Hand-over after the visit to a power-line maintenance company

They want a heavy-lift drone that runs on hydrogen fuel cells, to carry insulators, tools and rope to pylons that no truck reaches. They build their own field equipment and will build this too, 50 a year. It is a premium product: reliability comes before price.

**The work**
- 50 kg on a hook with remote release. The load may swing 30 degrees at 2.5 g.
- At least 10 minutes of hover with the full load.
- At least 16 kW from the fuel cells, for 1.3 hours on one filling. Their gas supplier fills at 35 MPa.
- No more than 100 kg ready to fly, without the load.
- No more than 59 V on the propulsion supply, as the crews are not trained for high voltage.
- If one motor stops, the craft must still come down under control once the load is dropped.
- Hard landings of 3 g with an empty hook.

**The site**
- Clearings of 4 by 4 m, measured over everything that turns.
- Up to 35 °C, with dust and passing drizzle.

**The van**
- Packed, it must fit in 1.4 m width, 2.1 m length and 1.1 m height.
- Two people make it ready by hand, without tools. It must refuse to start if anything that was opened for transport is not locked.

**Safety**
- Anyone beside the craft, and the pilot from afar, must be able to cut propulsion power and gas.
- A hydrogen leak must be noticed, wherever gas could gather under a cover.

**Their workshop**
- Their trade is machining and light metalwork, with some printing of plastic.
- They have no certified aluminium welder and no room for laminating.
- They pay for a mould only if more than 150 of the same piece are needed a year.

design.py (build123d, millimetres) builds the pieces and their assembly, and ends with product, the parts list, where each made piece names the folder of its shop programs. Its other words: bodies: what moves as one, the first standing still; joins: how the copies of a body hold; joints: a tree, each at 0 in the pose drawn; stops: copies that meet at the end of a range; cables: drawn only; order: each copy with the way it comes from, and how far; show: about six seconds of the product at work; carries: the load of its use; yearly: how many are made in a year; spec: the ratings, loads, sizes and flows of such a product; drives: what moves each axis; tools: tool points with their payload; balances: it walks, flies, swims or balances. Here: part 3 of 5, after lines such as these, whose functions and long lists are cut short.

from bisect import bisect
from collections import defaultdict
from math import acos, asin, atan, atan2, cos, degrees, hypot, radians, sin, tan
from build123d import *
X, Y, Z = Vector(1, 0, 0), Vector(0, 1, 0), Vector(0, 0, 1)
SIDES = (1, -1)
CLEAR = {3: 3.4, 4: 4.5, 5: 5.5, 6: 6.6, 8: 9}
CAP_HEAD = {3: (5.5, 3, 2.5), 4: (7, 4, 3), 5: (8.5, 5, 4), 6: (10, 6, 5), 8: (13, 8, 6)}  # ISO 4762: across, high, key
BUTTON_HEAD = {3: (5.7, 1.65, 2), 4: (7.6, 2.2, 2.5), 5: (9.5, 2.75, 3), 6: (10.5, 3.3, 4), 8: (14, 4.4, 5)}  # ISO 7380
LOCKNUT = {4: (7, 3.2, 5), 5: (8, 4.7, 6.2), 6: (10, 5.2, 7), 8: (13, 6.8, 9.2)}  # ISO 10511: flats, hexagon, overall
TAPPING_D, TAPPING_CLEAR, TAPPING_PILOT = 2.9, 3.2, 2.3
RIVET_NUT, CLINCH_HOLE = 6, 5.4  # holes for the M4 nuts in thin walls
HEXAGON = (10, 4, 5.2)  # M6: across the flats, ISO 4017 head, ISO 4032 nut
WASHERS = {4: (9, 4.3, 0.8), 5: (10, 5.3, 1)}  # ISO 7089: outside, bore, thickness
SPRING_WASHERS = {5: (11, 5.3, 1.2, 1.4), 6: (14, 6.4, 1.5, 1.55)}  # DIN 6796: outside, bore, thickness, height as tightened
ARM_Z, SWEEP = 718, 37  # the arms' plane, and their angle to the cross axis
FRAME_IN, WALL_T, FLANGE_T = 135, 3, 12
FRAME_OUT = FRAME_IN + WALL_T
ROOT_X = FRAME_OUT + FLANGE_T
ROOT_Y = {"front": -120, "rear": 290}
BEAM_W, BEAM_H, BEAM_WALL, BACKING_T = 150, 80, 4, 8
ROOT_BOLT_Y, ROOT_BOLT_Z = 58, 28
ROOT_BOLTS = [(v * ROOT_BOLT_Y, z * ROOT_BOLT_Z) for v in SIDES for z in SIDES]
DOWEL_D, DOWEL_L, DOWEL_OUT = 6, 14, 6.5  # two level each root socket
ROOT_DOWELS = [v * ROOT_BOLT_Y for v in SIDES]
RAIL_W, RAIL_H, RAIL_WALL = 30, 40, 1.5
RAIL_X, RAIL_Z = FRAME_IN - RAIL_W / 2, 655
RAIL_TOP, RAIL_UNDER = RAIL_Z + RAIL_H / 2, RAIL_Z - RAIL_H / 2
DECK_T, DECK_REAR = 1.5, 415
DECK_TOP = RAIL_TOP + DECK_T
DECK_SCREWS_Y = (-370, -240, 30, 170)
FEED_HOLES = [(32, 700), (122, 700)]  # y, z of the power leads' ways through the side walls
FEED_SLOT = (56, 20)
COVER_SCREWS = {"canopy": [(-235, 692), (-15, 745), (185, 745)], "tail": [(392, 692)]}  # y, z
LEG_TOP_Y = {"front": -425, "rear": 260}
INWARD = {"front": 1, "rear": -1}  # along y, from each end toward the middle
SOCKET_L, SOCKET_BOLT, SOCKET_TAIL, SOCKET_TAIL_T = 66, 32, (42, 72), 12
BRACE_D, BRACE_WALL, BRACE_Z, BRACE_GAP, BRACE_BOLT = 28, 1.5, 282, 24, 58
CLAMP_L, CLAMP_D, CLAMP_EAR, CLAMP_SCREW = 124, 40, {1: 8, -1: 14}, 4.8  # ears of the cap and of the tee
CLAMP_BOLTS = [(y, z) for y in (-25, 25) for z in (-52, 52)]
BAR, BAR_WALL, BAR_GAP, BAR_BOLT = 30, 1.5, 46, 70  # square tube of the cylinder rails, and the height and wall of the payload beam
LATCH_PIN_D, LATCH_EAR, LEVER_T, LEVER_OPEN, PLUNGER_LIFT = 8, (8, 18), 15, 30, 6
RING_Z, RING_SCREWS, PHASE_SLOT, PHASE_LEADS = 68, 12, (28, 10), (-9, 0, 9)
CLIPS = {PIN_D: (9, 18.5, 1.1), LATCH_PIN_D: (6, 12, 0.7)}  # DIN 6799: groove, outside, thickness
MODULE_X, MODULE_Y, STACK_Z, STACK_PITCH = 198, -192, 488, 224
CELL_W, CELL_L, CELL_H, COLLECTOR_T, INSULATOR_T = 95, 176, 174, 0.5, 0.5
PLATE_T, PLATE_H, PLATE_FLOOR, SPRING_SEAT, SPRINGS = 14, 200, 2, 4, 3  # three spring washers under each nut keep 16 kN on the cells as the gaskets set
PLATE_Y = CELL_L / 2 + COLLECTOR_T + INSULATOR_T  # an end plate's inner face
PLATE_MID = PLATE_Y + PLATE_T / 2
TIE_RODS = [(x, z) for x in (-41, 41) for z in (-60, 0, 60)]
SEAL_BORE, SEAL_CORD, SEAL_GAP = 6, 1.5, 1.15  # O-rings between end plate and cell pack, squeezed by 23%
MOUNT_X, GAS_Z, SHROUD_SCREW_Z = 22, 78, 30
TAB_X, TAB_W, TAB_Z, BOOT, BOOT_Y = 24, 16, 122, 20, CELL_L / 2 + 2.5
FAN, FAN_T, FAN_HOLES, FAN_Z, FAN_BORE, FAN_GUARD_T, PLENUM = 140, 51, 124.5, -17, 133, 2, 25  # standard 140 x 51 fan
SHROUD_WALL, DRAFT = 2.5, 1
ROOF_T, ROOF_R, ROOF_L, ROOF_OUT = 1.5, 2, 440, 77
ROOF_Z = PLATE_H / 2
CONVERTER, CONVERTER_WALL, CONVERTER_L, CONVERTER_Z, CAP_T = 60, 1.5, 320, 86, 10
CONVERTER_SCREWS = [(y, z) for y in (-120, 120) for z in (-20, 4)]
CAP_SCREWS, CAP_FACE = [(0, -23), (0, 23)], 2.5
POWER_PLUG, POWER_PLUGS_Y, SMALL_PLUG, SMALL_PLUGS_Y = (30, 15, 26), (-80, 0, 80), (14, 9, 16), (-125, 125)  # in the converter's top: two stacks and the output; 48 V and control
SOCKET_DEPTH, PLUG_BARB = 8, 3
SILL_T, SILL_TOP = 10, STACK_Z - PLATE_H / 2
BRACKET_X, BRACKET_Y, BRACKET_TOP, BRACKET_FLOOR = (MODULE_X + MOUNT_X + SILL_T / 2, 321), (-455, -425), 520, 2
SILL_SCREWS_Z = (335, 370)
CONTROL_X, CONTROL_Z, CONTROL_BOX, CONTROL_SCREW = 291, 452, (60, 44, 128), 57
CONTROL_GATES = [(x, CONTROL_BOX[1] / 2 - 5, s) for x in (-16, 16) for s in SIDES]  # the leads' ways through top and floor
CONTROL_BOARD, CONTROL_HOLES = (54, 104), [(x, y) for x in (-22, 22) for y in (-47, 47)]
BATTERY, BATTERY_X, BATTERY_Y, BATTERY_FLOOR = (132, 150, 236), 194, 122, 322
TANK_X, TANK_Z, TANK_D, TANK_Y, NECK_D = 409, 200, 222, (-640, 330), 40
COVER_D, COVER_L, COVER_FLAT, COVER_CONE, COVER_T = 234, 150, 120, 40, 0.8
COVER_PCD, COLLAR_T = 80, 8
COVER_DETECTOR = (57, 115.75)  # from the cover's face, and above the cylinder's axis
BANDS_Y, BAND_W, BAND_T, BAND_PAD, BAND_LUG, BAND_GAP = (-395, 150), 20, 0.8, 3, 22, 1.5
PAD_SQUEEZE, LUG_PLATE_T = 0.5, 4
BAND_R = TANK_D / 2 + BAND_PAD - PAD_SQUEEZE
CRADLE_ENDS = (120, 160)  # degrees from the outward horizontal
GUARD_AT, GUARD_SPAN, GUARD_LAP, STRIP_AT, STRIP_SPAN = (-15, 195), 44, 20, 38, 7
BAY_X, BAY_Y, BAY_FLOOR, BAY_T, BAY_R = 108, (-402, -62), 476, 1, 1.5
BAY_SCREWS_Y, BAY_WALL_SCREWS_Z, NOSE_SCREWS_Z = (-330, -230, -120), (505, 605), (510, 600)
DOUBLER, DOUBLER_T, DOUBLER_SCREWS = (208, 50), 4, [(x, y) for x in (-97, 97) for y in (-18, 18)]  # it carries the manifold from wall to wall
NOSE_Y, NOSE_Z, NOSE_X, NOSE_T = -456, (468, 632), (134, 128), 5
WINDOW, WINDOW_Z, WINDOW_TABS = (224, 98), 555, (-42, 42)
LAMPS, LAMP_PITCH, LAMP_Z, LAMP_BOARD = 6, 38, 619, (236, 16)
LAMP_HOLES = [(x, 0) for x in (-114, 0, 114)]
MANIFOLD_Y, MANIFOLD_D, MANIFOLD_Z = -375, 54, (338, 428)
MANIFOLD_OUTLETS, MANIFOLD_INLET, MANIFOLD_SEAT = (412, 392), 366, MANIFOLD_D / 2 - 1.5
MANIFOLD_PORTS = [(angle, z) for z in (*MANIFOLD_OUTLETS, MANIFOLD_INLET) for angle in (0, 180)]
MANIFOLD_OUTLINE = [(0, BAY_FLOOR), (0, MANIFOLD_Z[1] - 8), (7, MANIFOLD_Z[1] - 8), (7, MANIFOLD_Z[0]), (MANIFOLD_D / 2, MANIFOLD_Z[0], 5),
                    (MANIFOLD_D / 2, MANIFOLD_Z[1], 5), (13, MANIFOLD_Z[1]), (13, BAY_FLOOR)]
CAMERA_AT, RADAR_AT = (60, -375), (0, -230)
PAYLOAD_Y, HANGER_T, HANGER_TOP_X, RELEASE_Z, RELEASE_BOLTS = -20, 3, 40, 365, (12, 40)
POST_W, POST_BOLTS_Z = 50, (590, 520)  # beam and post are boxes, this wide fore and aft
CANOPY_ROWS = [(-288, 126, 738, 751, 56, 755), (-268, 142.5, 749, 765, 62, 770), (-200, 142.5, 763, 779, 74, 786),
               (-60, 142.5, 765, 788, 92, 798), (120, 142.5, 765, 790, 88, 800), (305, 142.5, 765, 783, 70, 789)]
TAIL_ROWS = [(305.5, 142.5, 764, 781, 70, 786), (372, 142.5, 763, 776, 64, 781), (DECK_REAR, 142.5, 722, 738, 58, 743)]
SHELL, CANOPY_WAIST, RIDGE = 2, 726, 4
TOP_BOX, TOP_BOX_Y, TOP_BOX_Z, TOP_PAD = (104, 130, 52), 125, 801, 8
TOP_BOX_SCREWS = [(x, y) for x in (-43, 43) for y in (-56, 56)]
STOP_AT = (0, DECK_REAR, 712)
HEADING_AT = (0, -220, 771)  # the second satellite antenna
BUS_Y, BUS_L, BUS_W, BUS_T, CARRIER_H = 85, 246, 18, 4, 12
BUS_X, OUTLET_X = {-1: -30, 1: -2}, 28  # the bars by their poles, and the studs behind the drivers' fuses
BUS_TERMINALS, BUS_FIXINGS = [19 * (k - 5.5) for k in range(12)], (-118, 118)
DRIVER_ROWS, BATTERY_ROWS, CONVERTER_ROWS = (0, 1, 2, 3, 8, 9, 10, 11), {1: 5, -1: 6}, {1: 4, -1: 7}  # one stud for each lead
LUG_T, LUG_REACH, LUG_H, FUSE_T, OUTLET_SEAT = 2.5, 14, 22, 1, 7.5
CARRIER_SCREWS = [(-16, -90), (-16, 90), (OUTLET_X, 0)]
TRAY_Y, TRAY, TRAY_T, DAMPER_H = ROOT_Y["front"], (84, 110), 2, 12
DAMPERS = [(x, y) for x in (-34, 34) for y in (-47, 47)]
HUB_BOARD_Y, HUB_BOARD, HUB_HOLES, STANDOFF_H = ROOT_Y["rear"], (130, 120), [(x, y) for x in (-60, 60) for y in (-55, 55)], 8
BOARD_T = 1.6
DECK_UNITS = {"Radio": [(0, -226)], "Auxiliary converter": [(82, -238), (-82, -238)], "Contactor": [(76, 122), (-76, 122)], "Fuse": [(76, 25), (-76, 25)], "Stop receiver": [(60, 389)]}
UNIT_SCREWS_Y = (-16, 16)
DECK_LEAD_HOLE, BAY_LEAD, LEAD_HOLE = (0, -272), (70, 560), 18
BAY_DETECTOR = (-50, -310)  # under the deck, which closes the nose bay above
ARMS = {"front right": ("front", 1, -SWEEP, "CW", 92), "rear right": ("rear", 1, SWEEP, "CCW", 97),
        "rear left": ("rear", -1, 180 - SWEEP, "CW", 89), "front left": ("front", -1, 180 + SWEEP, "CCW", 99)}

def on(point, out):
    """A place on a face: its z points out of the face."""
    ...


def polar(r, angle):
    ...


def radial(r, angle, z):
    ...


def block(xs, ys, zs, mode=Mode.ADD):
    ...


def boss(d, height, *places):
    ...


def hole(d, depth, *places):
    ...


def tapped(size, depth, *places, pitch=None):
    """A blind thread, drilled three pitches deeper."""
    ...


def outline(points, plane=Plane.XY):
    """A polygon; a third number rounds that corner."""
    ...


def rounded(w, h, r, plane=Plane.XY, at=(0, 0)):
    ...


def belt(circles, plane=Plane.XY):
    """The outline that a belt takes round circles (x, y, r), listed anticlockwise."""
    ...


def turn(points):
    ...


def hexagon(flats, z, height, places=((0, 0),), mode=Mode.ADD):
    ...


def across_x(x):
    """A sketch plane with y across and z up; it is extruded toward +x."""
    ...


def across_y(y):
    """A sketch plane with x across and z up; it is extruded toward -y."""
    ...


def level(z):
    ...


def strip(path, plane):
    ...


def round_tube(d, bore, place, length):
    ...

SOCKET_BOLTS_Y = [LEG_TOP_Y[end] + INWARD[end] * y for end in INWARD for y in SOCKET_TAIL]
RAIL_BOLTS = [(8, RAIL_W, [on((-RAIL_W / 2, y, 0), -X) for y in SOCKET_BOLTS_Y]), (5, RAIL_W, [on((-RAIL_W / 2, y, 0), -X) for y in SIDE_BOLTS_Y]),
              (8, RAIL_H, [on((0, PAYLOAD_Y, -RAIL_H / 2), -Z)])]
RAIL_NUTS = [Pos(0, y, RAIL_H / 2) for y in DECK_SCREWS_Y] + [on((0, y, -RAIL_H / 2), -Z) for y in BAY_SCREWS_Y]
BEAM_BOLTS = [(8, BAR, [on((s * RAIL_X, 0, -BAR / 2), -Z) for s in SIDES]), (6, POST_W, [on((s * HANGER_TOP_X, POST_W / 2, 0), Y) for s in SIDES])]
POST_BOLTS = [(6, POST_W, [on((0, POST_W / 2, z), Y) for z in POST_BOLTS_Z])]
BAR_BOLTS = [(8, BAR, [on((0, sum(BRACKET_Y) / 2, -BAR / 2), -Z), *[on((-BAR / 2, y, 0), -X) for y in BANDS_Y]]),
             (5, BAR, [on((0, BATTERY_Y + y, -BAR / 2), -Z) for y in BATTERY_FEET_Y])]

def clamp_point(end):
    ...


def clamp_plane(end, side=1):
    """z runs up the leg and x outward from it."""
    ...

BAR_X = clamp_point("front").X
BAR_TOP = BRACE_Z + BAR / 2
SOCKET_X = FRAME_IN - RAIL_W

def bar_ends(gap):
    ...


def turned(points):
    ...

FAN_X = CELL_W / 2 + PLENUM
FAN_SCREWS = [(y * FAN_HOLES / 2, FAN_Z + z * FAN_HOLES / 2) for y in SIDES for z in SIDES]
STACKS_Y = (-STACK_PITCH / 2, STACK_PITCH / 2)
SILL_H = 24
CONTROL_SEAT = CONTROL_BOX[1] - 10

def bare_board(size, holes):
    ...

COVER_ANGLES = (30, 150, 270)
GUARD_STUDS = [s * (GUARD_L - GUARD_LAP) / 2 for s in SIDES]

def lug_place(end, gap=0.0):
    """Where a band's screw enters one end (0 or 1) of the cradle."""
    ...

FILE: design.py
def band_path():
    """Lug, hoop and lug; the upper lug stands off the cradle, so that its screw draws the band tight."""
    bend, flat = 2, 2
    centre = hypot(BAND_R + BAND_T + bend, flat)
    aside = [asin((bend + BAND_T + gap) / centre) for gap in (0, BAND_GAP)]
    short = [degrees(a + asin(flat / centre)) for a in aside]
    lugs = [BAND_R + BAND_LUG - centre * cos(a) for a in aside]
    start = Vector(polar(BAND_R + BAND_LUG, CRADLE_ENDS[1])) + Vector(polar(BAND_T, CRADLE_ENDS[1] + 90))
    hoop = 360 - CRADLE_ENDS[1] + CRADLE_ENDS[0] - sum(short)
    return (start.X, start.Y), CRADLE_ENDS[1] + 180, [lugs[0], (short[0] - 90, bend), flat, (hoop, BAND_R), flat, (short[1] - 90, bend), lugs[1]], BAND_T


BAND_PATH = band_path()


def make_cylinder_band():
    with BuildPart() as part:
        extrude(strip(BAND_PATH, Plane.XY), BAND_W / 2, both=True)
        hole(CLEAR[5], BAND_T, lug_place(0, BAND_GAP + BAND_T), lug_place(1, BAND_T))
    return part.part


PAD_PATH = (polar(BAND_R + PAD_SQUEEZE / 2, 271), 1, [(358, (TANK_D - PAD_SQUEEZE) / 2)], BAND_PAD)


def make_band_pad():
    with BuildPart() as part:
        extrude(strip(PAD_PATH, Plane.XY), BAND_W / 2 + 2, both=True)
    return part.part


def make_lug_plate():
    """It keeps a band's lug from pulling straight"""
    with BuildPart() as part:
        extrude(rounded(17, 17, 2), LUG_PLATE_T)
        hole(CLEAR[5], LUG_PLATE_T, Pos(0, 0, LUG_PLATE_T))
    return part.part


COVER_PAD_PATH = (polar(TANK_D / 2 + 5, 271), 1, [(358, TANK_D / 2)], 5)


def make_cover_pad():
    """It keeps a cover's rim off the cylinder"""
    with BuildPart() as part:
        extrude(strip(COVER_PAD_PATH, Plane.XY), 8)
    return part.part


def make_gas_manifold():
    r = MANIFOLD_SEAT
    with BuildPart() as part:
        turn(MANIFOLD_OUTLINE)
        hole(16, 20, on((0, 0, MANIFOLD_Z[0]), -Z))  # M16 x 2, for the coupling
        hole(15, MANIFOLD_D / 2 - r, *[radial(MANIFOLD_D / 2, *port) for port in MANIFOLD_PORTS])  # flat seats for the fittings' seals
        tapped(8, 22, Pos(0, 0, BAY_FLOOR))
        tapped(8, 10, *[radial(r, *port) for port in MANIFOLD_PORTS], pitch=1)  # M8 x 1 gas ports
        hole(4, r - 5, *[radial(r, *port) for port in MANIFOLD_PORTS])
    return part.part


def make_gas_coupling():
    return turned([(3, 16), (8, 16), (8, 0), (13, 0), (13, -9), (11, -11), (11, -16), (14, -16), (14, -42, 2), (7, -42), (7, -30), (0, -30), (0, -26), (3, -26)])


def make_hose_fitting():
    return turned([(2, -8), (4, -8), (4, 0), (6.5, 0), (6.5, 13), (5, 13), (5, 16), (3.05, 16), (3.05, 4), (2, 4)])


# ---------------------------------------------------------------- nose, bay and covers

BAY_RISE = RAIL_UNDER - BAY_FLOOR - 2 * (BAY_R + BAY_T)
BAY_LIP = FRAME_IN - BAY_X - BAY_R
BAY_PATH = ((-FRAME_IN, RAIL_UNDER - BAY_T), 0, [BAY_LIP, (-90, BAY_R), BAY_RISE, (90, BAY_R), 2 * (BAY_X - BAY_R - BAY_T), (90, BAY_R), BAY_RISE, (-90, BAY_R), BAY_LIP], BAY_T)
BAY_IN, BAY_WALL_LIP = BAY_X - BAY_T, 20
BAY_WALL_PATH = ((BAY_T - BAY_IN, -BAY_WALL_LIP), 90, [BAY_WALL_LIP - BAY_R - BAY_T, (-90, BAY_R), 2 * (BAY_IN - BAY_R - BAY_T), (-90, BAY_R), BAY_WALL_LIP - BAY_R - BAY_T], BAY_T)
BAY_WALL_SCREW_Y, NOSE_SCREW_Y = BAY_Y[1] - 13, BAY_Y[0] + 12


def make_bay_tub():
    floor = lambda points: [Pos(x, y, BAY_FLOOR + BAY_T) for x, y in points]
    with BuildPart() as part:
        extrude(strip(BAY_PATH, across_y(BAY_Y[1])), BAY_Y[1] - BAY_Y[0])
        hole(CLEAR[4], BAY_T, *[Pos(s * RAIL_X, y, RAIL_UNDER) for s in SIDES for y in BAY_SCREWS_Y])
        hole(TAPPING_PILOT, BAY_T, *[on((s * BAY_X, NOSE_SCREW_Y, z), s * X) for s in SIDES for z in NOSE_SCREWS_Z])
        hole(TAPPING_CLEAR, BAY_T, *[on((s * BAY_X, BAY_WALL_SCREW_Y, z), s * X) for s in SIDES for z in BAY_WALL_SCREWS_Z])
        hole(CLEAR[8], BAY_T, *floor([(0, MANIFOLD_Y)]))
        hole(CLEAR[4], BAY_T, *floor((x, MANIFOLD_Y + y) for x, y in DOUBLER_SCREWS))
        hole(CLEAR[4], BAY_T, *floor((x, y + dy) for x, y in (CAMERA_AT, RADAR_AT) for dy in UNIT_SCREWS_Y))
        hole(10, BAY_T, *floor([RADAR_AT]))
    return part.part


def make_doubler():
    with BuildPart() as part:
        extrude(rounded(*DOUBLER, 4), DOUBLER_T)
        hole(CLEAR[8], DOUBLER_T, Pos(0, 0, DOUBLER_T))
        hole(CLEAR[4], DOUBLER_T, *[Pos(x, y, DOUBLER_T) for x, y in DOUBLER_SCREWS], *[Pos(CAMERA_AT[0], y, DOUBLER_T) for y in UNIT_SCREWS_Y])
    return part.part


def make_bay_wall():
    with BuildPart() as part:
        extrude(strip(BAY_WALL_PATH, level(BAY_FLOOR + 3)), RAIL_UNDER - BAY_FLOOR - 5)
        hole(TAPPING_PILOT, BAY_T, *[on((s * BAY_IN, BAY_WALL_SCREW_Y - BAY_Y[1], z), s * X) for s in SIDES for z in BAY_WALL_SCREWS_Z])
        hole(LEAD_HOLE, BAY_T, on((BAY_LEAD[0], 0, BAY_LEAD[1]), Y))  # the release's lead
    return part.part


LAMP_SEAT = NOSE_Y + NOSE_T + 7
LAMPS_X = [(k - (LAMPS - 1) / 2) * LAMP_PITCH for k in range(LAMPS)]
WINDOW_SCREW_Z = WINDOW_Z - WINDOW[1] / 2 - 1


def window_outline(grow, y):
    return rounded(WINDOW[0] + 2 * grow, WINDOW[1] + 2 * grow, 5, across_y(y), (0, WINDOW_Z))


def make_nose_frame():
    (low, high), (wide, narrow), back = NOSE_Z, NOSE_X, BAY_Y[0] - 0.5
    section = lambda less, y: outline([(less - wide, low + less, 8), (wide - less, low + less, 8), (narrow - less, high - less, 5), (less - narrow, high - less, 5)], across_y(y))
    with BuildPart() as part:
        extrude(section(0, back), back - NOSE_Y)
        chamfer(part.edges().group_by(Axis.Y)[0], 3)
        extrude(section(2.5, back - 3), back - 3 - NOSE_Y - NOSE_T, mode=Mode.SUBTRACT)
        block((-BAY_X, BAY_X), (NOSE_Y + 20, back), (BAY_FLOOR, high), Mode.SUBTRACT)
        block((-LAMP_BOARD[0] / 2 - 2, LAMP_BOARD[0] / 2 + 2), (back - 4, back), (LAMP_Z - 10, high - 2.5), Mode.SUBTRACT)
        for s in SIDES:
            block((s * BAY_X, s * (BAY_X + 4)), (back - 2, NOSE_SCREW_Y + 8), (NOSE_SCREWS_Z[0] - 14, NOSE_SCREWS_Z[1] + 7))
        extrude(window_outline(0, NOSE_Y + NOSE_T), NOSE_T, mode=Mode.SUBTRACT)
        extrude(window_outline(4.3, NOSE_Y + 2), 2, mode=Mode.SUBTRACT)
        hole(8, 2, on((wide - 20, NOSE_Y, low + 17), -Y))
        boss(11, 9, *[on((x, NOSE_Y + 2, WINDOW_SCREW_Z + 2), Y) for x in WINDOW_TABS])
        hole(TAPPING_PILOT, 9, *[on((x, NOSE_Y + 2, WINDOW_SCREW_Z + 2), -Y) for x in WINDOW_TABS])
        for x in LAMPS_X:
            extrude(rounded(LAMP_PITCH - 7, 14, 2, across_y(NOSE_Y + NOSE_T), (x, LAMP_Z)), NOSE_T, mode=Mode.SUBTRACT)
        boss(6, LAMP_SEAT - NOSE_Y - NOSE_T, *[on((x, LAMP_SEAT, LAMP_Z), -Y) for x, _ in LAMP_HOLES])
        hole(TAPPING_PILOT, 9.5, *[on((x, LAMP_SEAT, LAMP_Z), Y) for x, _ in LAMP_HOLES])
        hole(TAPPING_CLEAR, 4, *[on((s * (BAY_X + 4), NOSE_SCREW_Y, z), s * X) for s in SIDES for z in NOSE_SCREWS_Z])
    return part.part


def make_window():
    with BuildPart() as part:
        extrude(window_outline(4, 0), 2)
        hole(3.6, 2, *[on((x, 0, WINDOW_SCREW_Z + 2), Y) for x in WINDOW_TABS])
    return part.part


def make_lamp_lens():
    with BuildPart() as part:
        extrude(rounded(LAMP_BOARD[0] + 3, 18, 2), 2)
        hole(6.6, 2, *[Pos(x, y, 2) for x, y in LAMP_HOLES[1:2]])
        for x, _ in LAMP_HOLES[::2]:
            extrude(rounded(14, 6.6, 3, at=(x * 1.03, 0)), 2, mode=Mode.SUBTRACT)
    return part.part


def make_lamp_board():
    return bare_board(LAMP_BOARD, LAMP_HOLES)


def cover_body(rows, wall=0.0):
    """The faceted outside of the canopy or tail, or with a wall the room inside it."""
    sections = []
    for y, half, side, shoulder, crown_half, crown in rows:
        right = [(half - wall, DECK_TOP - wall), (half - wall, side - wall / 2, 12), (half - 22 - wall / 2, shoulder - wall, 12), (crown_half + 12, shoulder + 1 - wall, 8), (crown_half, crown - wall, 10)]
        sections.append(outline(right + [(-p[0], *p[1:]) for p in reversed(right)], across_y(y)))
    return Solid.make_loft([s.outer_wire() for s in sections], ruled=True)


def flange_notches():
    for y in ROOT_Y.values():
        extrude(rounded(139, 2 * BEAM_H, 6, across_x(0), (y, ARM_Z - BEAM_H / 2 + 1)), 200, both=True, mode=Mode.SUBTRACT)


def cover_screws(name):
    """Pads down to the side walls, and the holes through them."""
    half = CANOPY_ROWS[1][1]
    boss(12, half - FRAME_OUT, *[on((s * FRAME_OUT, y, z), s * X) for s in SIDES for y, z in COVER_SCREWS[name]])
    hole(CLEAR[4], half - FRAME_OUT, *[on((s * half, y, z), s * X) for s in SIDES for y, z in COVER_SCREWS[name]])


def make_canopy():
    front, rear, half = CANOPY_ROWS[0][0], CANOPY_ROWS[-1][0], CANOPY_ROWS[1][1]
    room = [(front + SHELL, *CANOPY_ROWS[0][1:]), (CANOPY_ROWS[1][0] + 1, *CANOPY_ROWS[1][1:]), *CANOPY_ROWS[2:-1], (rear + 1, *CANOPY_ROWS[-1][1:])]
    outside = cover_body(CANOPY_ROWS)
    ridge = lambda less, y: outline([(less - 74, DECK_TOP - 1), (74 - less, DECK_TOP - 1), (70 - less, 751 - less, 6), (less - 70, 751 - less, 6)], across_y(y))
    recesses = [((0, 708), (112, 30), front - RIDGE), ((-99, 696), (40, 52), front), ((99, 696), (40, 52), front)]
    with BuildPart() as pads:  # behind the second antenna and the scoops
        extrude(rounded(48, 48, 6, level(HEADING_AT[2]), HEADING_AT[:2]), 30)
        for s in SIDES:
            extrude(outline([(-72, 784), (66, 779), (66, 800), (-72, 800)], across_x(s * 107)), 11, both=True)
        add(outside, mode=Mode.INTERSECT)
    with BuildPart() as part:
        add(outside)
        add(cover_body(room, SHELL), mode=Mode.SUBTRACT)
        add(pads.part)
        loft([ridge(0, front), ridge(8, front - RIDGE)])
        loft([ridge(3, front + SHELL), ridge(11, front + SHELL - RIDGE)], mode=Mode.SUBTRACT)
        for at, (w, h), y in recesses:
            extrude(rounded(w + 4, h + 4, 5, across_y(y + 5.5), at), 4)
            loft([rounded(w, h, 5, across_y(y), at), rounded(w - 8, h - 8, 2, across_y(y + 3.5), at)], mode=Mode.SUBTRACT)
        extrude(rounded(TOP_BOX[0] + 12, TOP_BOX[1] + 12, 11, level(TOP_BOX_Z), (0, TOP_BOX_Y)), -TOP_PAD)
        for s in SIDES:
            panel = lambda grow, x: outline([(-260 - grow, DECK_TOP - 1), (-198 + grow, DECK_TOP - 1), (-198 + grow, 750 + grow, 6), (-260 - grow, 738 + grow, 10)], across_x(s * x))
            extrude(panel(2, half - 1), -s * SHELL)
            extrude(panel(0, half - 1), s * 2, mode=Mode.SUBTRACT)
            # Scoops; their rear walls vent stray hydrogen from the highest corners
            extrude(outline([(-70, 790), (62, 781.5), (62, 800), (-70, 800)], across_x(s * 107)), 9, both=True, mode=Mode.SUBTRACT)
            extrude(rounded(12, 4, 1.5, across_y(67), (s * 106, 784.5)), 6, mode=Mode.SUBTRACT)
        split(bisect_by=level(DECK_TOP))
        flange_notches()
        extrude(outline([(ROOT_Y["front"], DECK_TOP - 1), (ROOT_Y["rear"], DECK_TOP - 1), (ROOT_Y["rear"], CANOPY_WAIST), (ROOT_Y["front"], CANOPY_WAIST)], across_x(0)), 200, both=True, mode=Mode.SUBTRACT)
        cover_screws("canopy")
        hole(TAPPING_CLEAR, TOP_PAD, *[Pos(x, TOP_BOX_Y + y, TOP_BOX_Z) for x, y in TOP_BOX_SCREWS])
        hole(CLEAR[4], TOP_PAD, *[Pos(0, TOP_BOX_Y + y, TOP_BOX_Z) for y in UNIT_SCREWS_Y])
        hole(14, TOP_PAD, Pos(0, TOP_BOX_Y, TOP_BOX_Z))
    return part.part


def make_tail_cover():
    room = [(TAIL_ROWS[0][0] - 1, *TAIL_ROWS[0][1:]), (TAIL_ROWS[1][0] - 1, *TAIL_ROWS[1][1:]), (DECK_REAR - SHELL, *TAIL_ROWS[2][1:])]
    with BuildPart() as part:
        add(cover_body(TAIL_ROWS))
        add(cover_body(room, SHELL), mode=Mode.SUBTRACT)
        flange_notches()
        cover_screws("tail")
        hole(22.3, SHELL, on(STOP_AT, Y))  # standard 22 mm panel hole
    return part.part


def make_top_box():
    w, l, h = TOP_BOX
    with BuildPart() as part:
        loft([rounded(w + 3, l + 3, 7), rounded(w, l, 7, level(h))])
        fillet(part.edges().group_by(Axis.Z)[-1], 3)
        extrude(rounded(w + 10, l + 10, 10), 3)
        extrude(rounded(w - 4, l - 4, 5), h - 2, mode=Mode.SUBTRACT)
        for x, y in TOP_BOX_SCREWS:
            block((x * 0.9, x * 1.17), (y * 0.92, y * 1.13), (0, h - 1))
        hole(TAPPING_PILOT, 12, *[on((x, y, 0), -Z) for x, y in TOP_BOX_SCREWS])
    return part.part

# ---------------------------------------------------------------- bus and avionics


def make_bus_carrier():
    """Hexagon pockets hold the studs' heads; a wall stands between the poles."""
    flats, head, nut = HEXAGON
    outlets, wall_x = [(OUTLET_X, BUS_TERMINALS[k]) for k in DRIVER_ROWS], sum(BUS_X.values()) / 2
    with BuildPart() as part:
        block((BUS_X[-1] - 8, OUTLET_X + 8), (-BUS_L / 2, BUS_L / 2), (0, 2))
        for x in (*BUS_X.values(), OUTLET_X):
            block((x - 7.5, x + 7.5), (-BUS_L / 2, BUS_L / 2), (0, CARRIER_H + (BUS_T - nut) * (x == OUTLET_X)))
        block((wall_x - 1, wall_x + 1), (-BUS_L / 2, BUS_L / 2), (0, CARRIER_H + 20))
        boss(7, CARRIER_H - 1.5, *[Pos(x, y) for x, y in CARRIER_SCREWS])
        hexagon(flats + 0.4, 2, CARRIER_H, [(x, y) for x in BUS_X.values() for y in BUS_TERMINALS], Mode.SUBTRACT)
        hexagon(flats + 0.4, 0, OUTLET_SEAT, outlets, Mode.SUBTRACT)
        hole(CLEAR[6], CARRIER_H, *[Pos(x, y, CARRIER_H) for x, y in outlets])
        hole(TAPPING_PILOT, CARRIER_H - 1.5, *[Pos(x, y, CARRIER_H) for x in BUS_X.values() for y in BUS_FIXINGS])
        hole(TAPPING_PILOT, 9, *[on((x, y, 0), -Z) for x, y in CARRIER_SCREWS])
    return part.part


def make_bus_bar():
    with BuildPart() as part:
        extrude(rounded(BUS_W, BUS_L, 3), BUS_T)
        hole(CLEAR[6], BUS_T, *[Pos(0, y, BUS_T) for y in BUS_TERMINALS])
        hole(CLEAR[3], BUS_T, *[Pos(0, y, BUS_T) for y in BUS_FIXINGS])
    return part.part


def make_driver_fuse():
    """MIDI: two holes 30 apart."""
    span = OUTLET_X - BUS_X[1]
    with BuildPart() as part:
        extrude(rounded(span + 11, 12, 2), FUSE_T)
        extrude(rounded(14, 12, 1), 7)
        hole(CLEAR[6], FUSE_T, *[Pos(s * span / 2, 0, FUSE_T) for s in SIDES])
    return part.part


def make_lug(barrel):
    with BuildPart() as part:
        extrude(belt([(0, 0, 6.5), (LUG_REACH, 0, barrel / 2 + 0.3)]), LUG_T)
        boss(barrel, LUG_H, Pos(LUG_REACH, 0))
        hole(barrel - 2.5, 14, Pos(LUG_REACH, 0, LUG_H))
        hole(CLEAR[6], LUG_T, Pos(0, 0, LUG_T))
    return part.part


def make_avionics_tray():
    with BuildPart() as part:
        extrude(rounded(*TRAY, 8), TRAY_T)
        hole(CLEAR[3], TRAY_T, *[Pos(x, y, TRAY_T) for x, y in DAMPERS])
        hole(CLEAR[4], TRAY_T, *[Pos(0, y, TRAY_T) for y in UNIT_SCREWS_Y])
    return part.part


def make_damper():
    with BuildPart() as part:
        boss(10, DAMPER_H, Pos())
        hole(3, 5, Pos(0, 0, DAMPER_H), on((0, 0, 0), -Z))
    return part.part


def make_hub_board():
    return bare_board(HUB_BOARD, HUB_HOLES)


# Cased units that stand on two M4 screws: width, length, height, corner radius
UNITS = {"Flight controller": (50, 78, 24, 5), "Radio": (60, 50, 20, 4), "Auxiliary converter": (60, 58, 22, 3), "Contactor": (44, 56, 52, 18), "Fuse": (24, 64, 24, 4),
         "Camera": (36, 44, 62, 5), "Height radar": (60, 76, 20, 8), "Satellite antenna": (76, 76, 26, 36), "Stop receiver": (40, 44, 18, 4)}


def make_unit(name):
    w, l, h, r = UNITS[name]
    with BuildPart() as part:
        extrude(rounded(w, l, r), h)
        chamfer(part.edges().group_by(Axis.Z)[-1], 2)
        if name == "Camera":
            boss(24, 18, on((0, -l / 2, h - 16), -Y))
        if name in ("Contactor", "Fuse"):
            boss(8, 8, *[Pos(0, y, h) for y in UNIT_SCREWS_Y])
        hole(4, 10, *[on((0, y, 0), -Z) for y in UNIT_SCREWS_Y])
    return part.part


def make_hydrogen_detector():
    with BuildPart() as part:
        extrude(rounded(26, 20, 3), 8)
        boss(12, 6, Pos(0, 0, 8))
    return part.part


def make_heading_antenna():
    with BuildPart() as part:
        extrude(rounded(44, 44, 6), 12)
    return part.part


def make_stop_button():
    return turned([(0, -34), (11, -34), (11, 0), (14, 0), (14, 8), (9, 8), (9, 14), (18, 14), (18, 22, 4), (0, 22)])


def make_stop_nut():
    return turned([(11, 0), (15, 0), (15, 5), (11, 5)])


# ---------------------------------------------------------------- standard parts


def make_screw(standard, size, length):
    across, high, key = (CAP_HEAD if standard == "ISO4762" else BUTTON_HEAD)[size]
    head = [(across / 2, 0), (across / 2, high, size / 12)] if standard == "ISO4762" else [(across / 2, 0), (across / 2, high * 0.15), (across * 0.42, high * 0.55), (key * 0.65, high)]
    with BuildPart() as part:
        turn([(0, -length), (size / 2, -length, size / 8), (size / 2, 0), *head, (0, high)])
        with BuildSketch(level(high)):
            RegularPolygon(key / 2, 6, major_radius=False)
        extrude(amount=-high * 0.55, mode=Mode.SUBTRACT)
    return part.part


def make_tapping_screw(d, length):
    head, high = 0.95 * d, 0.83 * d
    with BuildPart() as part:
        turn([(0, -length), (d / 10, -length), (d / 2, 0.8 * d - length), (d / 2, 0), (head, 0), (head, 0.48 * d), (0.62 * d, high), (0, high)])
        with Locations((0, 0, high)):
            Box(d, d / 4, high, mode=Mode.SUBTRACT)
            Box(d / 4, d, high, mode=Mode.SUBTRACT)
    return part.part


def make_locknut(size):
    flats, hexagon, high = LOCKNUT[size]
    with BuildPart() as part:
        with BuildSketch():
            RegularPolygon(flats / 2, 6, major_radius=False)
        extrude(amount=hexagon)
        boss(flats * 0.92, high, Pos())
        hole(size, high, Pos(0, 0, high))
    return part.part


def make_hexagon_bolt(length):
    with BuildPart() as part:
        hexagon(HEXAGON[0], 0, HEXAGON[1])
        turn([(0, 0), (0, -length), (3, -length, 0.6), (3, 0)])
    return part.part


def make_hexagon_nut():
    with BuildPart() as part:
        hexagon(HEXAGON[0], 0, HEXAGON[2])
        hole(6, HEXAGON[2], Pos(0, 0, HEXAGON[2]))
    return part.part


def make_spring_washers(size, count):
    """Cones that face each other in turn."""
    outside, bore, thick, high = SPRING_WASHERS[size]
    with BuildPart() as part:
        for k in range(count):
            low, lap, rise = k * high, 0.02 * (k > 0), [(high - thick) * ((k + j) % 2) for j in (1, 0)]
            turn([(bore / 2, low + rise[0] - lap), (outside / 2, low + rise[1] - lap), (outside / 2, low + rise[1] + thick), (bore / 2, low + rise[0] + thick)])
    return part.part


def make_pin(d, length):
    return turned([(0, 0), (d / 2, 0), (d / 2, length, d / 10), (0, length)])


def make_ring(outside, bore, high):
    return turned([(bore / 2, 0), (outside / 2, 0), (outside / 2, high), (bore / 2, high)])


def make_stud(size, length):
    return turned([(0, 0), (0, -length), (size / 2, -length, size / 8), (size / 2, 0)])


def make_grommet(d, wall, barb=0.0):
    """It is pushed down z into a hole of d, until its barb is behind a wall of that thickness."""
    r = d / 2 - 0.03
    catch = [(r, -wall - 1.6), (r + barb, -wall - 0.1), (r, -wall - 0.1)] if barb else [(r, -wall, 0.4)]
    return turned([(r - 1.5, catch[0][1]), *catch, (r, 0), (r + 2, 0), (r + 2, 1.5, 0.5), (r - 1.5, 1.5)])


def make_oval_grommet():
    w, h = FEED_SLOT
    with BuildPart() as part:
        extrude(rounded(w, h, 9), -WALL_T - 0.5)
        extrude(rounded(w + 1.4, h + 1.4, 9.7, level(-WALL_T - 0.1)), -0.8)
        extrude(rounded(w + 5, h + 5, 11), 1.5)
        extrude(rounded(w - 3, h - 3, 7.5), WALL_T + 1, both=True, mode=Mode.SUBTRACT)
    return part.part


def make_phase_grommet():
    with BuildPart() as part:
        extrude(rounded(*PHASE_SLOT, 4), -5)
        hole(6.2, 5, *[Pos(x, 0) for x in PHASE_LEADS])
    return part.part


def make_rivet_nut():
    return turned([(2.3, 0), (RIVET_NUT / 2, 0), (RIVET_NUT / 2, -10, 0.4), (2, -10), (2, -4), (2.3, -4)])


def make_clinch_nut():
    return turned([(2, -0.9), (CLINCH_HOLE / 2, -0.9), (CLINCH_HOLE / 2, 0), (3.95, 0), (3.95, 2), (2, 2)])


def make_e_clip(pin):
    groove, outside, thick = CLIPS[pin]
    with BuildPart() as part:
        round_tube(outside, groove, Pos(), thick)
        block((0, outside), (-0.42 * groove, 0.42 * groove), (0, thick), Mode.SUBTRACT)
    return part.part


# ---------------------------------------------------------------- putting it together

PLACES, BODIES, STANDARD = defaultdict(list), {"frame": []}, {}
JOINS, JOINTS, STOPS, DRIVES, CABLES = [], [], [], [], []
STANDARD["Clinch nut M4"] = "CLINCH M4"
# Every screw in a tapped metal hole goes in with thread-locker
SCREW_NAMES = {"ISO4762": "Cap screw", "ISO7380": "Button screw"}
OVER = Rot(180, 0, 0)


def numbers(vector):
    return [round(v, 4) for v in Vector(vector)]


class Group:
    """Pieces that are put together on the bench, placed in a frame of their own."""

    def __init__(self, name, frame=Location(), body="frame"):
        self.name, self.frame, self.body, self.steps = name, frame, body, []

    def point(self, *xyz):
        return (self.frame * Pos(*xyz)).position

    def step(self, names, way, travel):
        self.steps.append({"put": names, **({"from": numbers(self.point(way) - self.point(0, 0, 0)), "travel": travel} if self.steps else {})})

    def place(self, piece, place, body=None):
        PLACES[piece].append(self.frame * place)
        BODIES.setdefault(body or self.body, []).append(name := f"{piece}-{len(PLACES[piece])}")
        return name

    def put(self, piece, *places, way=None, travel=60, body=None):
        """Copies come from way, or each down its own z; those that come the same way share a step."""
        batches, names = defaultdict(list), []
        for place in places or [Location()]:
            names.append(self.place(piece, place, body))
            batches[tuple(numbers(Plane(place).z_dir if way is None else way))].append(names[-1])
        for direction, batch in batches.items():
            self.step(batch, Vector(direction), travel)
        return names if len(names) > 1 else names[0]

    def take(self, group, way=Z, travel=100):
        first = not any("put" in step for step in self.steps)
        self.steps.append({"group": group.name, "steps": group.steps})
        self.step(["@" + group.name], way, travel)
        if first:
            self.steps[-1] = {"put": ["@" + group.name]}

    def standard(self, piece, bought, *places, **how):
        STANDARD[piece] = bought
        return self.put(piece, *places, **how)

    def screws(self, standard, size, length, *places, body=None):
        return self.standard(f"{SCREW_NAMES[standard]} M{size}x{length}", f"{standard} M{size}x{length}", *places, travel=length + 1, body=body)

    def tapping(self, length, *places, d=TAPPING_D):
        return self.standard(f"Tapping screw {d}x{length}", f"TAPPING {d}x{length}", *places, travel=length + 1)

    def nuts(self, size, *places, travel=15, **how):
        return self.standard(f"Locknut M{size}", f"ISO10511 M{size}", *places, travel=travel, **how)

    def washers(self, size, *places):
        return self.standard(f"Washer M{size}", f"ISO7089 M{size}", *places, travel=15)

    def bolts(self, size, length, grip, *places):
        screws = self.screws("ISO4762", size, length, *places)
        self.nuts(size, *[place * Pos(0, 0, -grip) * OVER for place in places])
        return screws

    def sleeves(self, tube, wall, bolts):
        for size, across, places in bolts:
            self.put(f"Crush sleeve M{5 if size < 6 else 8}x{across - wall:g}", *[tube * place for place in places], travel=across + 2)

    def fit(self, piece, kind, host, *places):
        """Grommets and nuts that go into holes of the host; a grommet that is glued is sealed in with silicone."""
        names = self.put(piece, *places, travel=14)
        join(kind, host, *(names if len(places) > 1 else [names]))

    def plunger(self, name, place, body, kind="Plunger"):
        """A spring-loaded index plunger, whose knob is pulled along the z of its place."""
        barrel, bolt = self.place(f"{kind} body", place, body), self.place(f"{kind} pin", place, name)
        self.step([barrel, bolt], Plane(place).z_dir, 30)
        self.joint(name, "slide", body, tuple(place.position), Plane(place).z_dir, range=[0, PLUNGER_LIFT], holds_by=[barrel, bolt])
        for at in (0, PLUNGER_LIFT):
            stop(name, at, bolt, barrel)
        return bolt

    def pin(self, piece, d, place, grip, body=None):
        name = self.put(piece, place, travel=grip + 10, body=body)
        groove, _, thick = CLIPS[d]
        self.standard(f"E-clip {groove}", f"DIN6799 {groove}", place * Pos(0, 0, -grip - 0.1 - thick) * Rot(0, 0, 90 if place.position.Y < 0 else -90),
                      way=Y if place.position.Y > 0 else -Y, travel=25, body=body)
        return name

    def joint(self, name, kind, parent, at, axis, **more):
        JOINTS.append({"name": name, "type": kind, "on": parent, "moves": name, "at": numbers(self.point(*at)), "axis": numbers(self.point(axis) - self.point(0, 0, 0)), **more})


def stop(joint, at, *between):
    STOPS.append({"joint": joint, "at": at, "between": list(between)})


def join(kind, first, *others):
    JOINS.extend([first, other, kind] for other in others)


def facing(side):
    return Rot(0, 0, 0 if side > 0 else 180)


def build_frame(craft):
    craft.put("Deck", Pos(0, 0, RAIL_TOP))
    for standoff in craft.standard("Standoff M3x8", "STANDOFF M3x8", *[Pos(x, HUB_BOARD_Y + y, RAIL_TOP) for x, y in HUB_HOLES], way=-Z, travel=15):
        join("press", standoff, "Deck-1")
    craft.fit("Sheet grommet", "snap", "Deck-1", Pos(*DECK_LEAD_HOLE, DECK_TOP))
    for s in SIDES:
        rail = Group(f"{'right' if s > 0 else 'left'} rail", Pos(s * RAIL_X, 0, RAIL_Z))
        rail.fit("Rivet nut", "crimp", rail.put("Frame rail"), *RAIL_NUTS)
        rail.sleeves(Location(), RAIL_WALL, RAIL_BOLTS)
        craft.take(rail, -Z)
    craft.screws("ISO7380", 4, 12, *[Pos(s * RAIL_X, y, DECK_TOP) for s in SIDES for y in DECK_SCREWS_Y])
    for s, x in zip(SIDES, (FRAME_IN, -FRAME_OUT)):
        wall = craft.put("Side wall", Pos(x, 0, 0), way=s * X)
        craft.fit("Oval grommet", "snap", wall, *[Plane((s * FRAME_IN, y, z), Y, -s * X).location for y, z in FEED_HOLES])
        craft.fit("Clinch nut M4", "press", wall, *[on((s * FRAME_IN, y, z), -s * X) for screws in COVER_SCREWS.values() for y, z in screws])
    for end, way in INWARD.items():
        for s in SIDES:
            craft.put("Leg socket", Plane((s * SOCKET_X, LEG_TOP_Y[end], RAIL_Z), s * X, s * way * Z).location, way=-Z)
    craft.screws("ISO4762", 8, 45, *[on((s * FRAME_OUT, y, RAIL_Z), s * X) for s in SIDES for y in SOCKET_BOLTS_Y])
    craft.put("Root beam", *[Pos(0, y, ARM_Z) for y in ROOT_Y.values()], travel=100)
    for name, (end, side, heading, _, _) in ARMS.items():
        turned_over = Location() if side * INWARD[end] > 0 else OVER
        SOCKETS[name] = Pos(side * ROOT_X, ROOT_Y[end], ARM_Z) * facing(side) * turned_over
        root = Group(f"{name} root", SOCKETS[name])
        ROOTS[name] = root.put("Root socket")
        join("press", ROOTS[name], *root.standard("Dowel", f"ISO2338 {DOWEL_D}x{DOWEL_L}", *[on((-FLANGE_T - DOWEL_OUT, v, 0), X) for v in ROOT_DOWELS], way=-X, travel=15))
        craft.take(root, side * X, 60)
        craft.put("Backing bar", *[Plane((side * (FRAME_IN - BEAM_WALL), ROOT_Y[end] + s * ROOT_BOLT_Y, ARM_Z), Y, -side * X).location for s in SIDES], way=Z, travel=100)
        craft.screws("ISO4762", 8, 25, *[on((side * (FRAME_IN - BEAM_WALL - BACKING_T), ROOT_Y[end] + v, ARM_Z + z), -side * X) for v, z in ROOT_BOLTS])


def build_landing_gear(craft):
    ring, halves, clamps = Group("brace ring"), {}, {}
    at = lambda end, s: Pos(s * BAR_X, clamp_point(end).Y, BRACE_Z)
    for s, hand in zip(SIDES, ("right", "left")):
        halves[s] = half = Group(f"{hand} cylinder rail")
        half.put("Cylinder rail", rail := Pos(s * BAR_X, 0, BRACE_Z))
        half.sleeves(rail, BAR_WALL, BAR_BOLTS)
        for end, way in INWARD.items():
            clamps[end, s] = half.put(f"Leg clamp {end} {hand}", at(end, s), way=-way * Y)
        half.bolts(5, 40, BAR, *[Pos(s * BAR_X, y, BAR_TOP) for y in bar_ends(BAR_BOLT)])
    ring.take(halves[1])
    ring.put("Brace", *[Pos(0, clamp_point(end).Y, BRACE_Z) for end in INWARD], way=-X)
    ring.take(halves[-1], -X)
    ring.bolts(5, 50, CLAMP_D, *[on((s * (BAR_X - BRACE_BOLT), clamp_point(end).Y - way * CLAMP_D / 2, BRACE_Z), -way * Y) for s in SIDES for end, way in INWARD.items()])
    craft.put("Top bar", *[Pos(0, y, RAIL_Z) for y in LEG_TOP_Y.values()], way=X, travel=200)
    loops = {1: craft.put("Skid loop right", way=X, travel=100)}
    craft.take(ring, -X, 100)
    loops[-1] = craft.put("Skid loop left", way=-X, travel=100)
    craft.bolts(5, 50, RAIL_H - 1, *[on((s * (SOCKET_X - SOCKET_BOLT), LEG_TOP_Y[end] - way * (RAIL_H - 1) / 2, RAIL_Z), -way * Y) for s in SIDES for end, way in INWARD.items()])
    for (end, s), clamp in clamps.items():
        plane = clamp_plane(end, s)
        cap = craft.put("Leg clamp cap", at(end, s) * plane.location, way=plane.x_dir)
        craft.tapping(22, *[at(end, s) * plane.location * on((CLAMP_EAR[1], y, z), X) for y, z in CLAMP_BOLTS], d=CLAMP_SCREW)
        join("clamp", loops[s], clamp, cap)


def stand_unit(group, name, place, wall):
    """A cased unit on a sheet, screwed from behind."""
    copy = group.put(name, place)
    group.screws("ISO7380", 4, 10 if wall < 4 else 12 if wall < 7 else 16, *[place * Pos(0, y, -wall) * OVER for y in UNIT_SCREWS_Y])
    return copy


def lug_seat(pole, row):
    """Where the lug of one lead lies, in the bus's frame; its barrel stands on +x at the positive pole, on -x at the negative."""
    fused = pole > 0 and row in DRIVER_ROWS
    return Pos(OUTLET_X if fused else BUS_X[pole], BUS_TERMINALS[row], CARRIER_H + BUS_T + FUSE_T * fused) * facing(pole)


def build_bus():
    bus, top, drivers = Group("bus", Pos(0, BUS_Y, DECK_TOP)), CARRIER_H + BUS_T, [BUS_TERMINALS[k] for k in DRIVER_ROWS]
    lugs = {"Driver lug": [lug_seat(pole, k) for pole in SIDES for k in DRIVER_ROWS],
            "Main lug": [lug_seat(pole, k) for pole in SIDES for k in BATTERY_ROWS.values()] + [lug_seat(-1, k) for k in CONVERTER_ROWS.values()]}
    on_bars = [(BUS_X[-1], y) for y in BUS_TERMINALS] + [(BUS_X[1], BUS_TERMINALS[k]) for k in (*DRIVER_ROWS, *BATTERY_ROWS.values())]
    seats = [Pos(seat.position + Z * LUG_T) for places in lugs.values() for seat in places] + [Pos(BUS_X[1], y, top + FUSE_T) for y in drivers]
    nuts = lambda places: bus.standard("Nut M6", "ISO4032 M6", *places, travel=25)
    bus.put("Bus carrier")
    bus.standard("Hexagon bolt M6x16", "ISO4017 M6x16", *[Pos(x, y, CARRIER_H) * OVER for x, y in on_bars], way=Z, travel=30)
    bus.put("Bus bar", *[Pos(x, 0, CARRIER_H) for x in BUS_X.values()])
    bus.tapping(13, *[Pos(x, y, top) for x in BUS_X.values() for y in BUS_FIXINGS])
    bus.standard("Hexagon bolt M6x20", "ISO4017 M6x20", *[Pos(OUTLET_X, y, OUTLET_SEAT) * OVER for y in drivers], travel=30)
    nuts([Pos(OUTLET_X, y, top - HEXAGON[2]) for y in drivers])
    bus.put("Driver fuse", *[Pos((BUS_X[1] + OUTLET_X) / 2, y, top) for y in drivers], travel=30)
    for piece, places in lugs.items():
        bus.put(piece, *places, travel=30)
    bus.put("Spring washer M6", *seats, travel=25)
    nuts([seat * Pos(0, 0, SPRING_WASHERS[6][3]) for seat in seats])
    return bus


def build_avionics(craft):
    craft.take(build_bus())
    craft.tapping(9.5, *[on((x, BUS_Y + y, RAIL_TOP), -Z) for x, y in CARRIER_SCREWS])
    for name, places in DECK_UNITS.items():
        for x, y in places:
            stand_unit(craft, name, Pos(x, y, DECK_TOP), DECK_T)
    tray = Group("avionics tray", Pos(0, TRAY_Y, DECK_TOP + DAMPER_H))
    tray.put("Avionics tray")
    stand_unit(tray, "Flight controller", Pos(0, 0, TRAY_T), TRAY_T)
    tray.put("Damper", *[Pos(x, y, -DAMPER_H) for x, y in DAMPERS], way=-Z)
    tray.screws("ISO7380", 3, 6, *[Pos(x, y, TRAY_T) for x, y in DAMPERS])
    craft.take(tray)
    craft.screws("ISO7380", 3, 6, *[on((x, TRAY_Y + y, RAIL_TOP), -Z) for x, y in DAMPERS])
    join("glue", "Deck-1", craft.put("Hydrogen detector", on((*BAY_DETECTOR, RAIL_TOP), -Z)))
    craft.put("Hub board", Pos(0, HUB_BOARD_Y, RAIL_TOP + STANDOFF_H), travel=100)
    craft.screws("ISO7380", 3, 6, *[Pos(x, HUB_BOARD_Y + y, RAIL_TOP + STANDOFF_H + BOARD_T) for x, y in HUB_HOLES])


def build_payload_hanger(craft):
    hanger, top, back = Group("payload hanger", Pos(0, PAYLOAD_Y, 0)), RAIL_UNDER - BAR / 2, POST_W / 2 + HANGER_T
    hanger.put("Payload beam", Pos(0, 0, top))
    hanger.sleeves(Pos(0, 0, top), BAR_WALL, BEAM_BOLTS)
    hanger.put("Hanger plate", Pos(0, -POST_W / 2, 0), way=-Y)
    hanger.put("Hanger post", way=Y)
    hanger.sleeves(Location(), BAR_WALL, POST_BOLTS)
    hanger.put("Hanger plate", Pos(0, back, 0), way=Y)
    hanger.bolts(6, 65, 2 * back, *[on((s * HANGER_TOP_X, -back, top), -Y) for s in SIDES], *[on((0, -back, z), -Y) for z in POST_BOLTS_Z])
    hanger.put("Payload release", Pos(0, 0, RELEASE_Z), way=-Z)
    hanger.bolts(6, 40, BAR, *[on((BAR / 2, 0, RELEASE_Z + z), X) for z in RELEASE_BOLTS])
    craft.take(hanger, -Z)
    craft.bolts(8, 85, DECK_T + RAIL_H + BAR, *[Pos(s * RAIL_X, PAYLOAD_Y, DECK_TOP) for s in SIDES])


def build_bay():
    nose, manifold, bay = Group("nose"), Group("manifold", Pos(0, MANIFOLD_Y, 0)), Group("bay")
    frame = nose.put("Nose frame")
    join("glue", frame, nose.put("Lamp lens", Pos(0, NOSE_Y + NOSE_T, LAMP_Z) * Rot(-90, 0, 0)))
    nose.put("Lamp board", Pos(0, LAMP_SEAT + BOARD_T, LAMP_Z) * Rot(90, 0, 0), way=Y)
    nose.tapping(9.5, *[on((x, LAMP_SEAT + BOARD_T, LAMP_Z), Y) for x, _ in LAMP_HOLES])
    nose.put("Window", Pos(0, NOSE_Y + 2, 0), way=-Y)
    nose.tapping(9.5, *[on((x, NOSE_Y, WINDOW_SCREW_Z + 2), -Y) for x in WINDOW_TABS])
    join("glue", frame, "Window-1")
    manifold.put("Gas manifold")
    manifold.put("Gas coupling", Pos(0, 0, MANIFOLD_Z[0]), way=-Z)
    manifold.put("Hose fitting", *[radial(MANIFOLD_SEAT, *port) for port in MANIFOLD_PORTS], travel=15)
    bay.put("Bay tub")
    bay.put("Doubler", Pos(0, MANIFOLD_Y, BAY_FLOOR + BAY_T), way=-Y)
    bay.bolts(4, 12, BAY_T + DOUBLER_T, *[on((x, MANIFOLD_Y + y, BAY_FLOOR), -Z) for x, y in DOUBLER_SCREWS])
    stand_unit(bay, "Camera", Pos(*CAMERA_AT, BAY_FLOOR + BAY_T + DOUBLER_T), BAY_T + DOUBLER_T)
    stand_unit(bay, "Height radar", Pos(*RADAR_AT, BAY_FLOOR) * OVER, BAY_T)
    bay.take(manifold, -Z)
    bay.screws("ISO7380", 8, 20, Pos(0, MANIFOLD_Y, BAY_FLOOR + BAY_T + DOUBLER_T))
    wall = bay.put("Bay wall", Pos(0, BAY_Y[1], 0), way=Y)
    bay.fit("Sheet grommet", "snap", wall, on((BAY_LEAD[0], BAY_Y[1], BAY_LEAD[1]), Y))
    bay.tapping(6.5, *[on((s * BAY_X, BAY_WALL_SCREW_Y, z), s * X) for s in SIDES for z in BAY_WALL_SCREWS_Z])
    bay.take(nose, -Y)
    bay.tapping(9.5, *[on((s * (BAY_X + 4), NOSE_SCREW_Y, z), s * X) for s in SIDES for z in NOSE_SCREWS_Z])
    return bay


def build_stack(name, frame):
    stack = Group(name, frame)
    seals = lambda end: stack.standard("O-ring", f"ORING {SEAL_BORE}x{SEAL_CORD}", *[on((0, end * (CELL_L + SEAL_GAP) / 2, s * GAS_Z), Y) for s in SIDES])
    stack.put("End plate", Pos(0, -PLATE_Y, 0))
    stack.put("Insulator", Pos(0, INSULATOR_T - PLATE_Y, 0), way=Y)
    stack.put("Collector", Pos(0, -CELL_L / 2, 0), way=Y)
    seals(-1)
    stack.put("Cell pack", way=Y)
    stack.put("Collector", Pos(0, PLATE_Y - INSULATOR_T, 0), way=Y)
    stack.put("Insulator", Pos(0, PLATE_Y, 0), way=Y)
    seals(1)
    stack.put("End plate", Pos(0, PLATE_Y, 0) * OVER, way=Y)
    stack.standard("Tie rod", "ROD M5x220", *[on((x, 110, z), Y) for x, z in TIE_RODS], travel=225)
    seats = [on((x, s * (PLATE_Y + PLATE_T - SPRING_SEAT), z), s * Y) for s in SIDES for x, z in TIE_RODS]
    stack.put("Spring washers M5", *seats, travel=15)
    stack.nuts(5, *[seat * Pos(0, 0, SPRINGS * SPRING_WASHERS[5][3]) for seat in seats])
    shroud = Group(name + " shroud", frame)
    shroud.put("Fan shroud")
    shroud.put("Fan", Plane((FAN_X, 0, FAN_Z), Y, X).location)
    shroud.put("Fan guard", Plane((FAN_X + FAN_T, 0, FAN_Z), Y, X).location)
    shroud.bolts(4, 65, SHROUD_WALL + FAN_T + FAN_GUARD_T, *[on((FAN_X + FAN_T + FAN_GUARD_T, y, z), X) for y, z in FAN_SCREWS])
    stack.take(shroud, X)
    stack.screws("ISO7380", 4, 12, *[on((CELL_W / 2 + SHROUD_WALL, y * PLATE_MID, z * SHROUD_SCREW_Z), X) for y in SIDES for z in SIDES])
    return stack


def module_frame(side):
    return Pos(side * MODULE_X, MODULE_Y, STACK_Z) * facing(side)


CONVERTER_AT = Pos(ROOF_OUT + CONVERTER / 2, 0, CONVERTER_Z)
SOCKET_FLOOR, DETECTOR_X = CONVERTER / 2 - 3 - SOCKET_DEPTH, 62


def build_module(side, hand):
    frame = module_frame(side)
    roof, module, front = Group(f"{hand} roof", frame), Group(f"{hand} module", frame), Group(f"{hand} bracket")
    join("glue", roof.put("Module roof"), roof.put("Hydrogen detector", Plane((DETECTOR_X, 0, ROOF_Z), Y, -Z).location))
    roof.put("Converter case", CONVERTER_AT, way=X)
    converter = roof.put("Converter", CONVERTER_AT, way=Y, travel=CONVERTER_L + 5)
    roof.screws("ISO7380", 4, 12, *[on((ROOF_OUT - ROOF_T, y, CONVERTER_Z + z), -X) for y, z in CONVERTER_SCREWS])
    caps = [CONVERTER_AT * Plane((0, s * CONVERTER_L / 2, 0), X, s * Y).location for s in SIDES]
    roof.put("Converter cap", *caps)
    roof.screws("ISO7380", 4, 20, *[cap * Pos(x, y, CAP_T) for cap in caps for x, y in CAP_SCREWS])
    for piece, places in (("Power plug", POWER_PLUGS_Y), ("Small plug", SMALL_PLUGS_Y)):
        join("snap", converter, *roof.put(piece, *[CONVERTER_AT * Pos(0, y, SOCKET_FLOOR) for y in places], travel=30))
    module.take(roof)
    plates = [y + s * PLATE_MID for y in STACKS_Y for s in SIDES]
    for k, y in enumerate(STACKS_Y):
        module.take(build_stack(f"{hand} stack {k + 1}", frame * Pos(0, y, 0)), -Z)
    module.screws("ISO7380", 5, 12, *[Pos(-MOUNT_X, y, ROOF_Z + ROOF_T) for y in plates])
    terminals = module.bolts(5, 10, COLLECTOR_T, *[on((TAB_X, y + s * CELL_L / 2, TAB_Z), -s * Y) for y in STACKS_Y for s in SIDES])
    boots = module.put("Terminal boot", *[Pos(TAB_X, y + s * BOOT_Y, ROOF_Z) for y in STACKS_Y for s in SIDES], travel=40)
    for boot, screw in zip(boots, terminals):
        join("snap", boot, screw)
    module.put("Solenoid valve", *[Pos(0, y - PLATE_MID, PLATE_H / 2) for y in STACKS_Y], *[Pos(0, y + PLATE_MID, -PLATE_H / 2) * OVER for y in STACKS_Y], travel=20)
    box = Pos(side * CONTROL_X, BRACKET_Y[1], CONTROL_Z)
    front.fit("Box grommet", "snap", front.put("Control box", box), *[box * on((x, y, s * CONTROL_BOX[2] / 2), s * Z) for x, y, s in CONTROL_GATES])
    front.put("Stack board", box * Pos(0, CONTROL_SEAT, 0) * Rot(90, 0, 0))
    front.tapping(9.5, *[box * on((x, CONTROL_SEAT - BOARD_T, z), -Y) for x, z in CONTROL_HOLES])
    front.put(f"Module bracket {hand}", way=-Y)
    front.tapping(13, *[box * on((0, -BRACKET_FLOOR, s * CONTROL_SCREW), -Y) for s in SIDES])
    sill_x = side * (MODULE_X + MOUNT_X)
    front.put("Module sill", Pos(sill_x, 0, 0), way=-side * X)
    front.screws("ISO4762", 5, 20, *[on((sill_x - side * SILL_T / 2, sum(BRACKET_Y) / 2, z), -side * X) for z in SILL_SCREWS_Z])
    module.take(front, -Z, 160)
    under = [on((MOUNT_X, y, SILL_TOP - SILL_H - STACK_Z), -Z) for y in plates]
    module.washers(5, *under)
    module.screws("ISO4762", 5, 35, *[place * Pos(0, 0, WASHERS[5][2]) for place in under])
    return module


def tank_section(side, y):
    """Across the cylinder at y: x outward, y up."""
    return Plane((side * TANK_X, y, TANK_Z), side * X, -side * Y).location


def build_tank(side, hand):
    tank = Group(f"{hand} cylinder")
    ends = [Plane((side * TANK_X, y, TANK_Z), -way * X, way * Y).location for y, way in zip(TANK_Y, SIDES)]
    cylinder = tank.put("Cylinder", ends[0])
    for y, way in zip(BANDS_Y, (-Y, Y)):
        section = tank_section(side, y)
        pad = tank.put("Band pad", section, way=way, travel=300)
        band = tank.put("Cylinder band", section, way=way, travel=300)
        tank.put("Cradle", section, way=Plane(section * Rot(0, 0, sum(CRADLE_ENDS) / 2)).x_dir)
        lugs = [section * lug_place(0, BAND_GAP + BAND_T), section * lug_place(1, BAND_T)]
        tank.put("Lug plate", *lugs, travel=12)
        tank.screws("ISO4762", 5, 16, *[lug * Pos(0, 0, LUG_PLATE_T) for lug in lugs])
        join("clamp", pad, band, cylinder)
    guards = [(angle, "Cylinder guard") for angle in GUARD_AT] + [(STRIP_AT, "Cylinder strip")]
    middle = tank_section(side, sum(TANK_Y) / 2)
    for end, along in zip(ends, (side, -side)):
        out, cover = -Plane(end).z_dir, Group(f"{hand} {'front' if along == side else 'rear'} cover")
        studs = [middle * radial(COVER_D / 2 - COVER_T, angle, along * GUARD_STUDS[0]) for angle, _ in guards]
        shell = cover.put("Cylinder cover", end)
        for stud in studs:
            join("press", shell, cover.standard("Stud M4x8", "STUD M4x8", stud, way=-Plane(stud).z_dir, travel=12))
        join("glue", shell, cover.put("Hydrogen detector", end * Plane((0, COVER_DETECTOR[1], COVER_DETECTOR[0]), Z, -Y).location))
        join("glue", cylinder, tank.put("Cover pad", end * Pos(0, 0, COVER_L - GUARD_LAP - 4), way=out, travel=COVER_L))
        tank.put("Neck collar", end * Pos(0, 0, COVER_T), way=out)
        tank.standard("Set screw M4x10", "ISO4026 M4x10", end * radial(NECK_D / 2 + 10, 90, COVER_T + COLLAR_T / 2), travel=12)
        tank.take(cover, out, COVER_L + 10)
        tank.screws("ISO7380", 4, 8, *[end * on((*polar(COVER_PCD / 2, angle), 0), -Z) for angle in COVER_ANGLES])
    tank.put("Cylinder valve", Plane((side * TANK_X, TANK_Y[0], TANK_Z), X, -Y).location)
    for angle, piece in guards:
        guard = middle * Rot(0, 0, angle)
        seats = [guard * radial(COVER_D / 2 + COVER_T, 0, z) for z in GUARD_STUDS]
        tank.put(piece, guard, way=Plane(guard).x_dir)
        tank.washers(4, *seats)
        tank.nuts(4, *[seat * Pos(0, 0, WASHERS[4][2]) for seat in seats])  # the one on the slot is only snug
    return tank


def battery_frame(side):
    return Pos(side * BATTERY_X, BATTERY_Y, BATTERY_FLOOR) * facing(side)
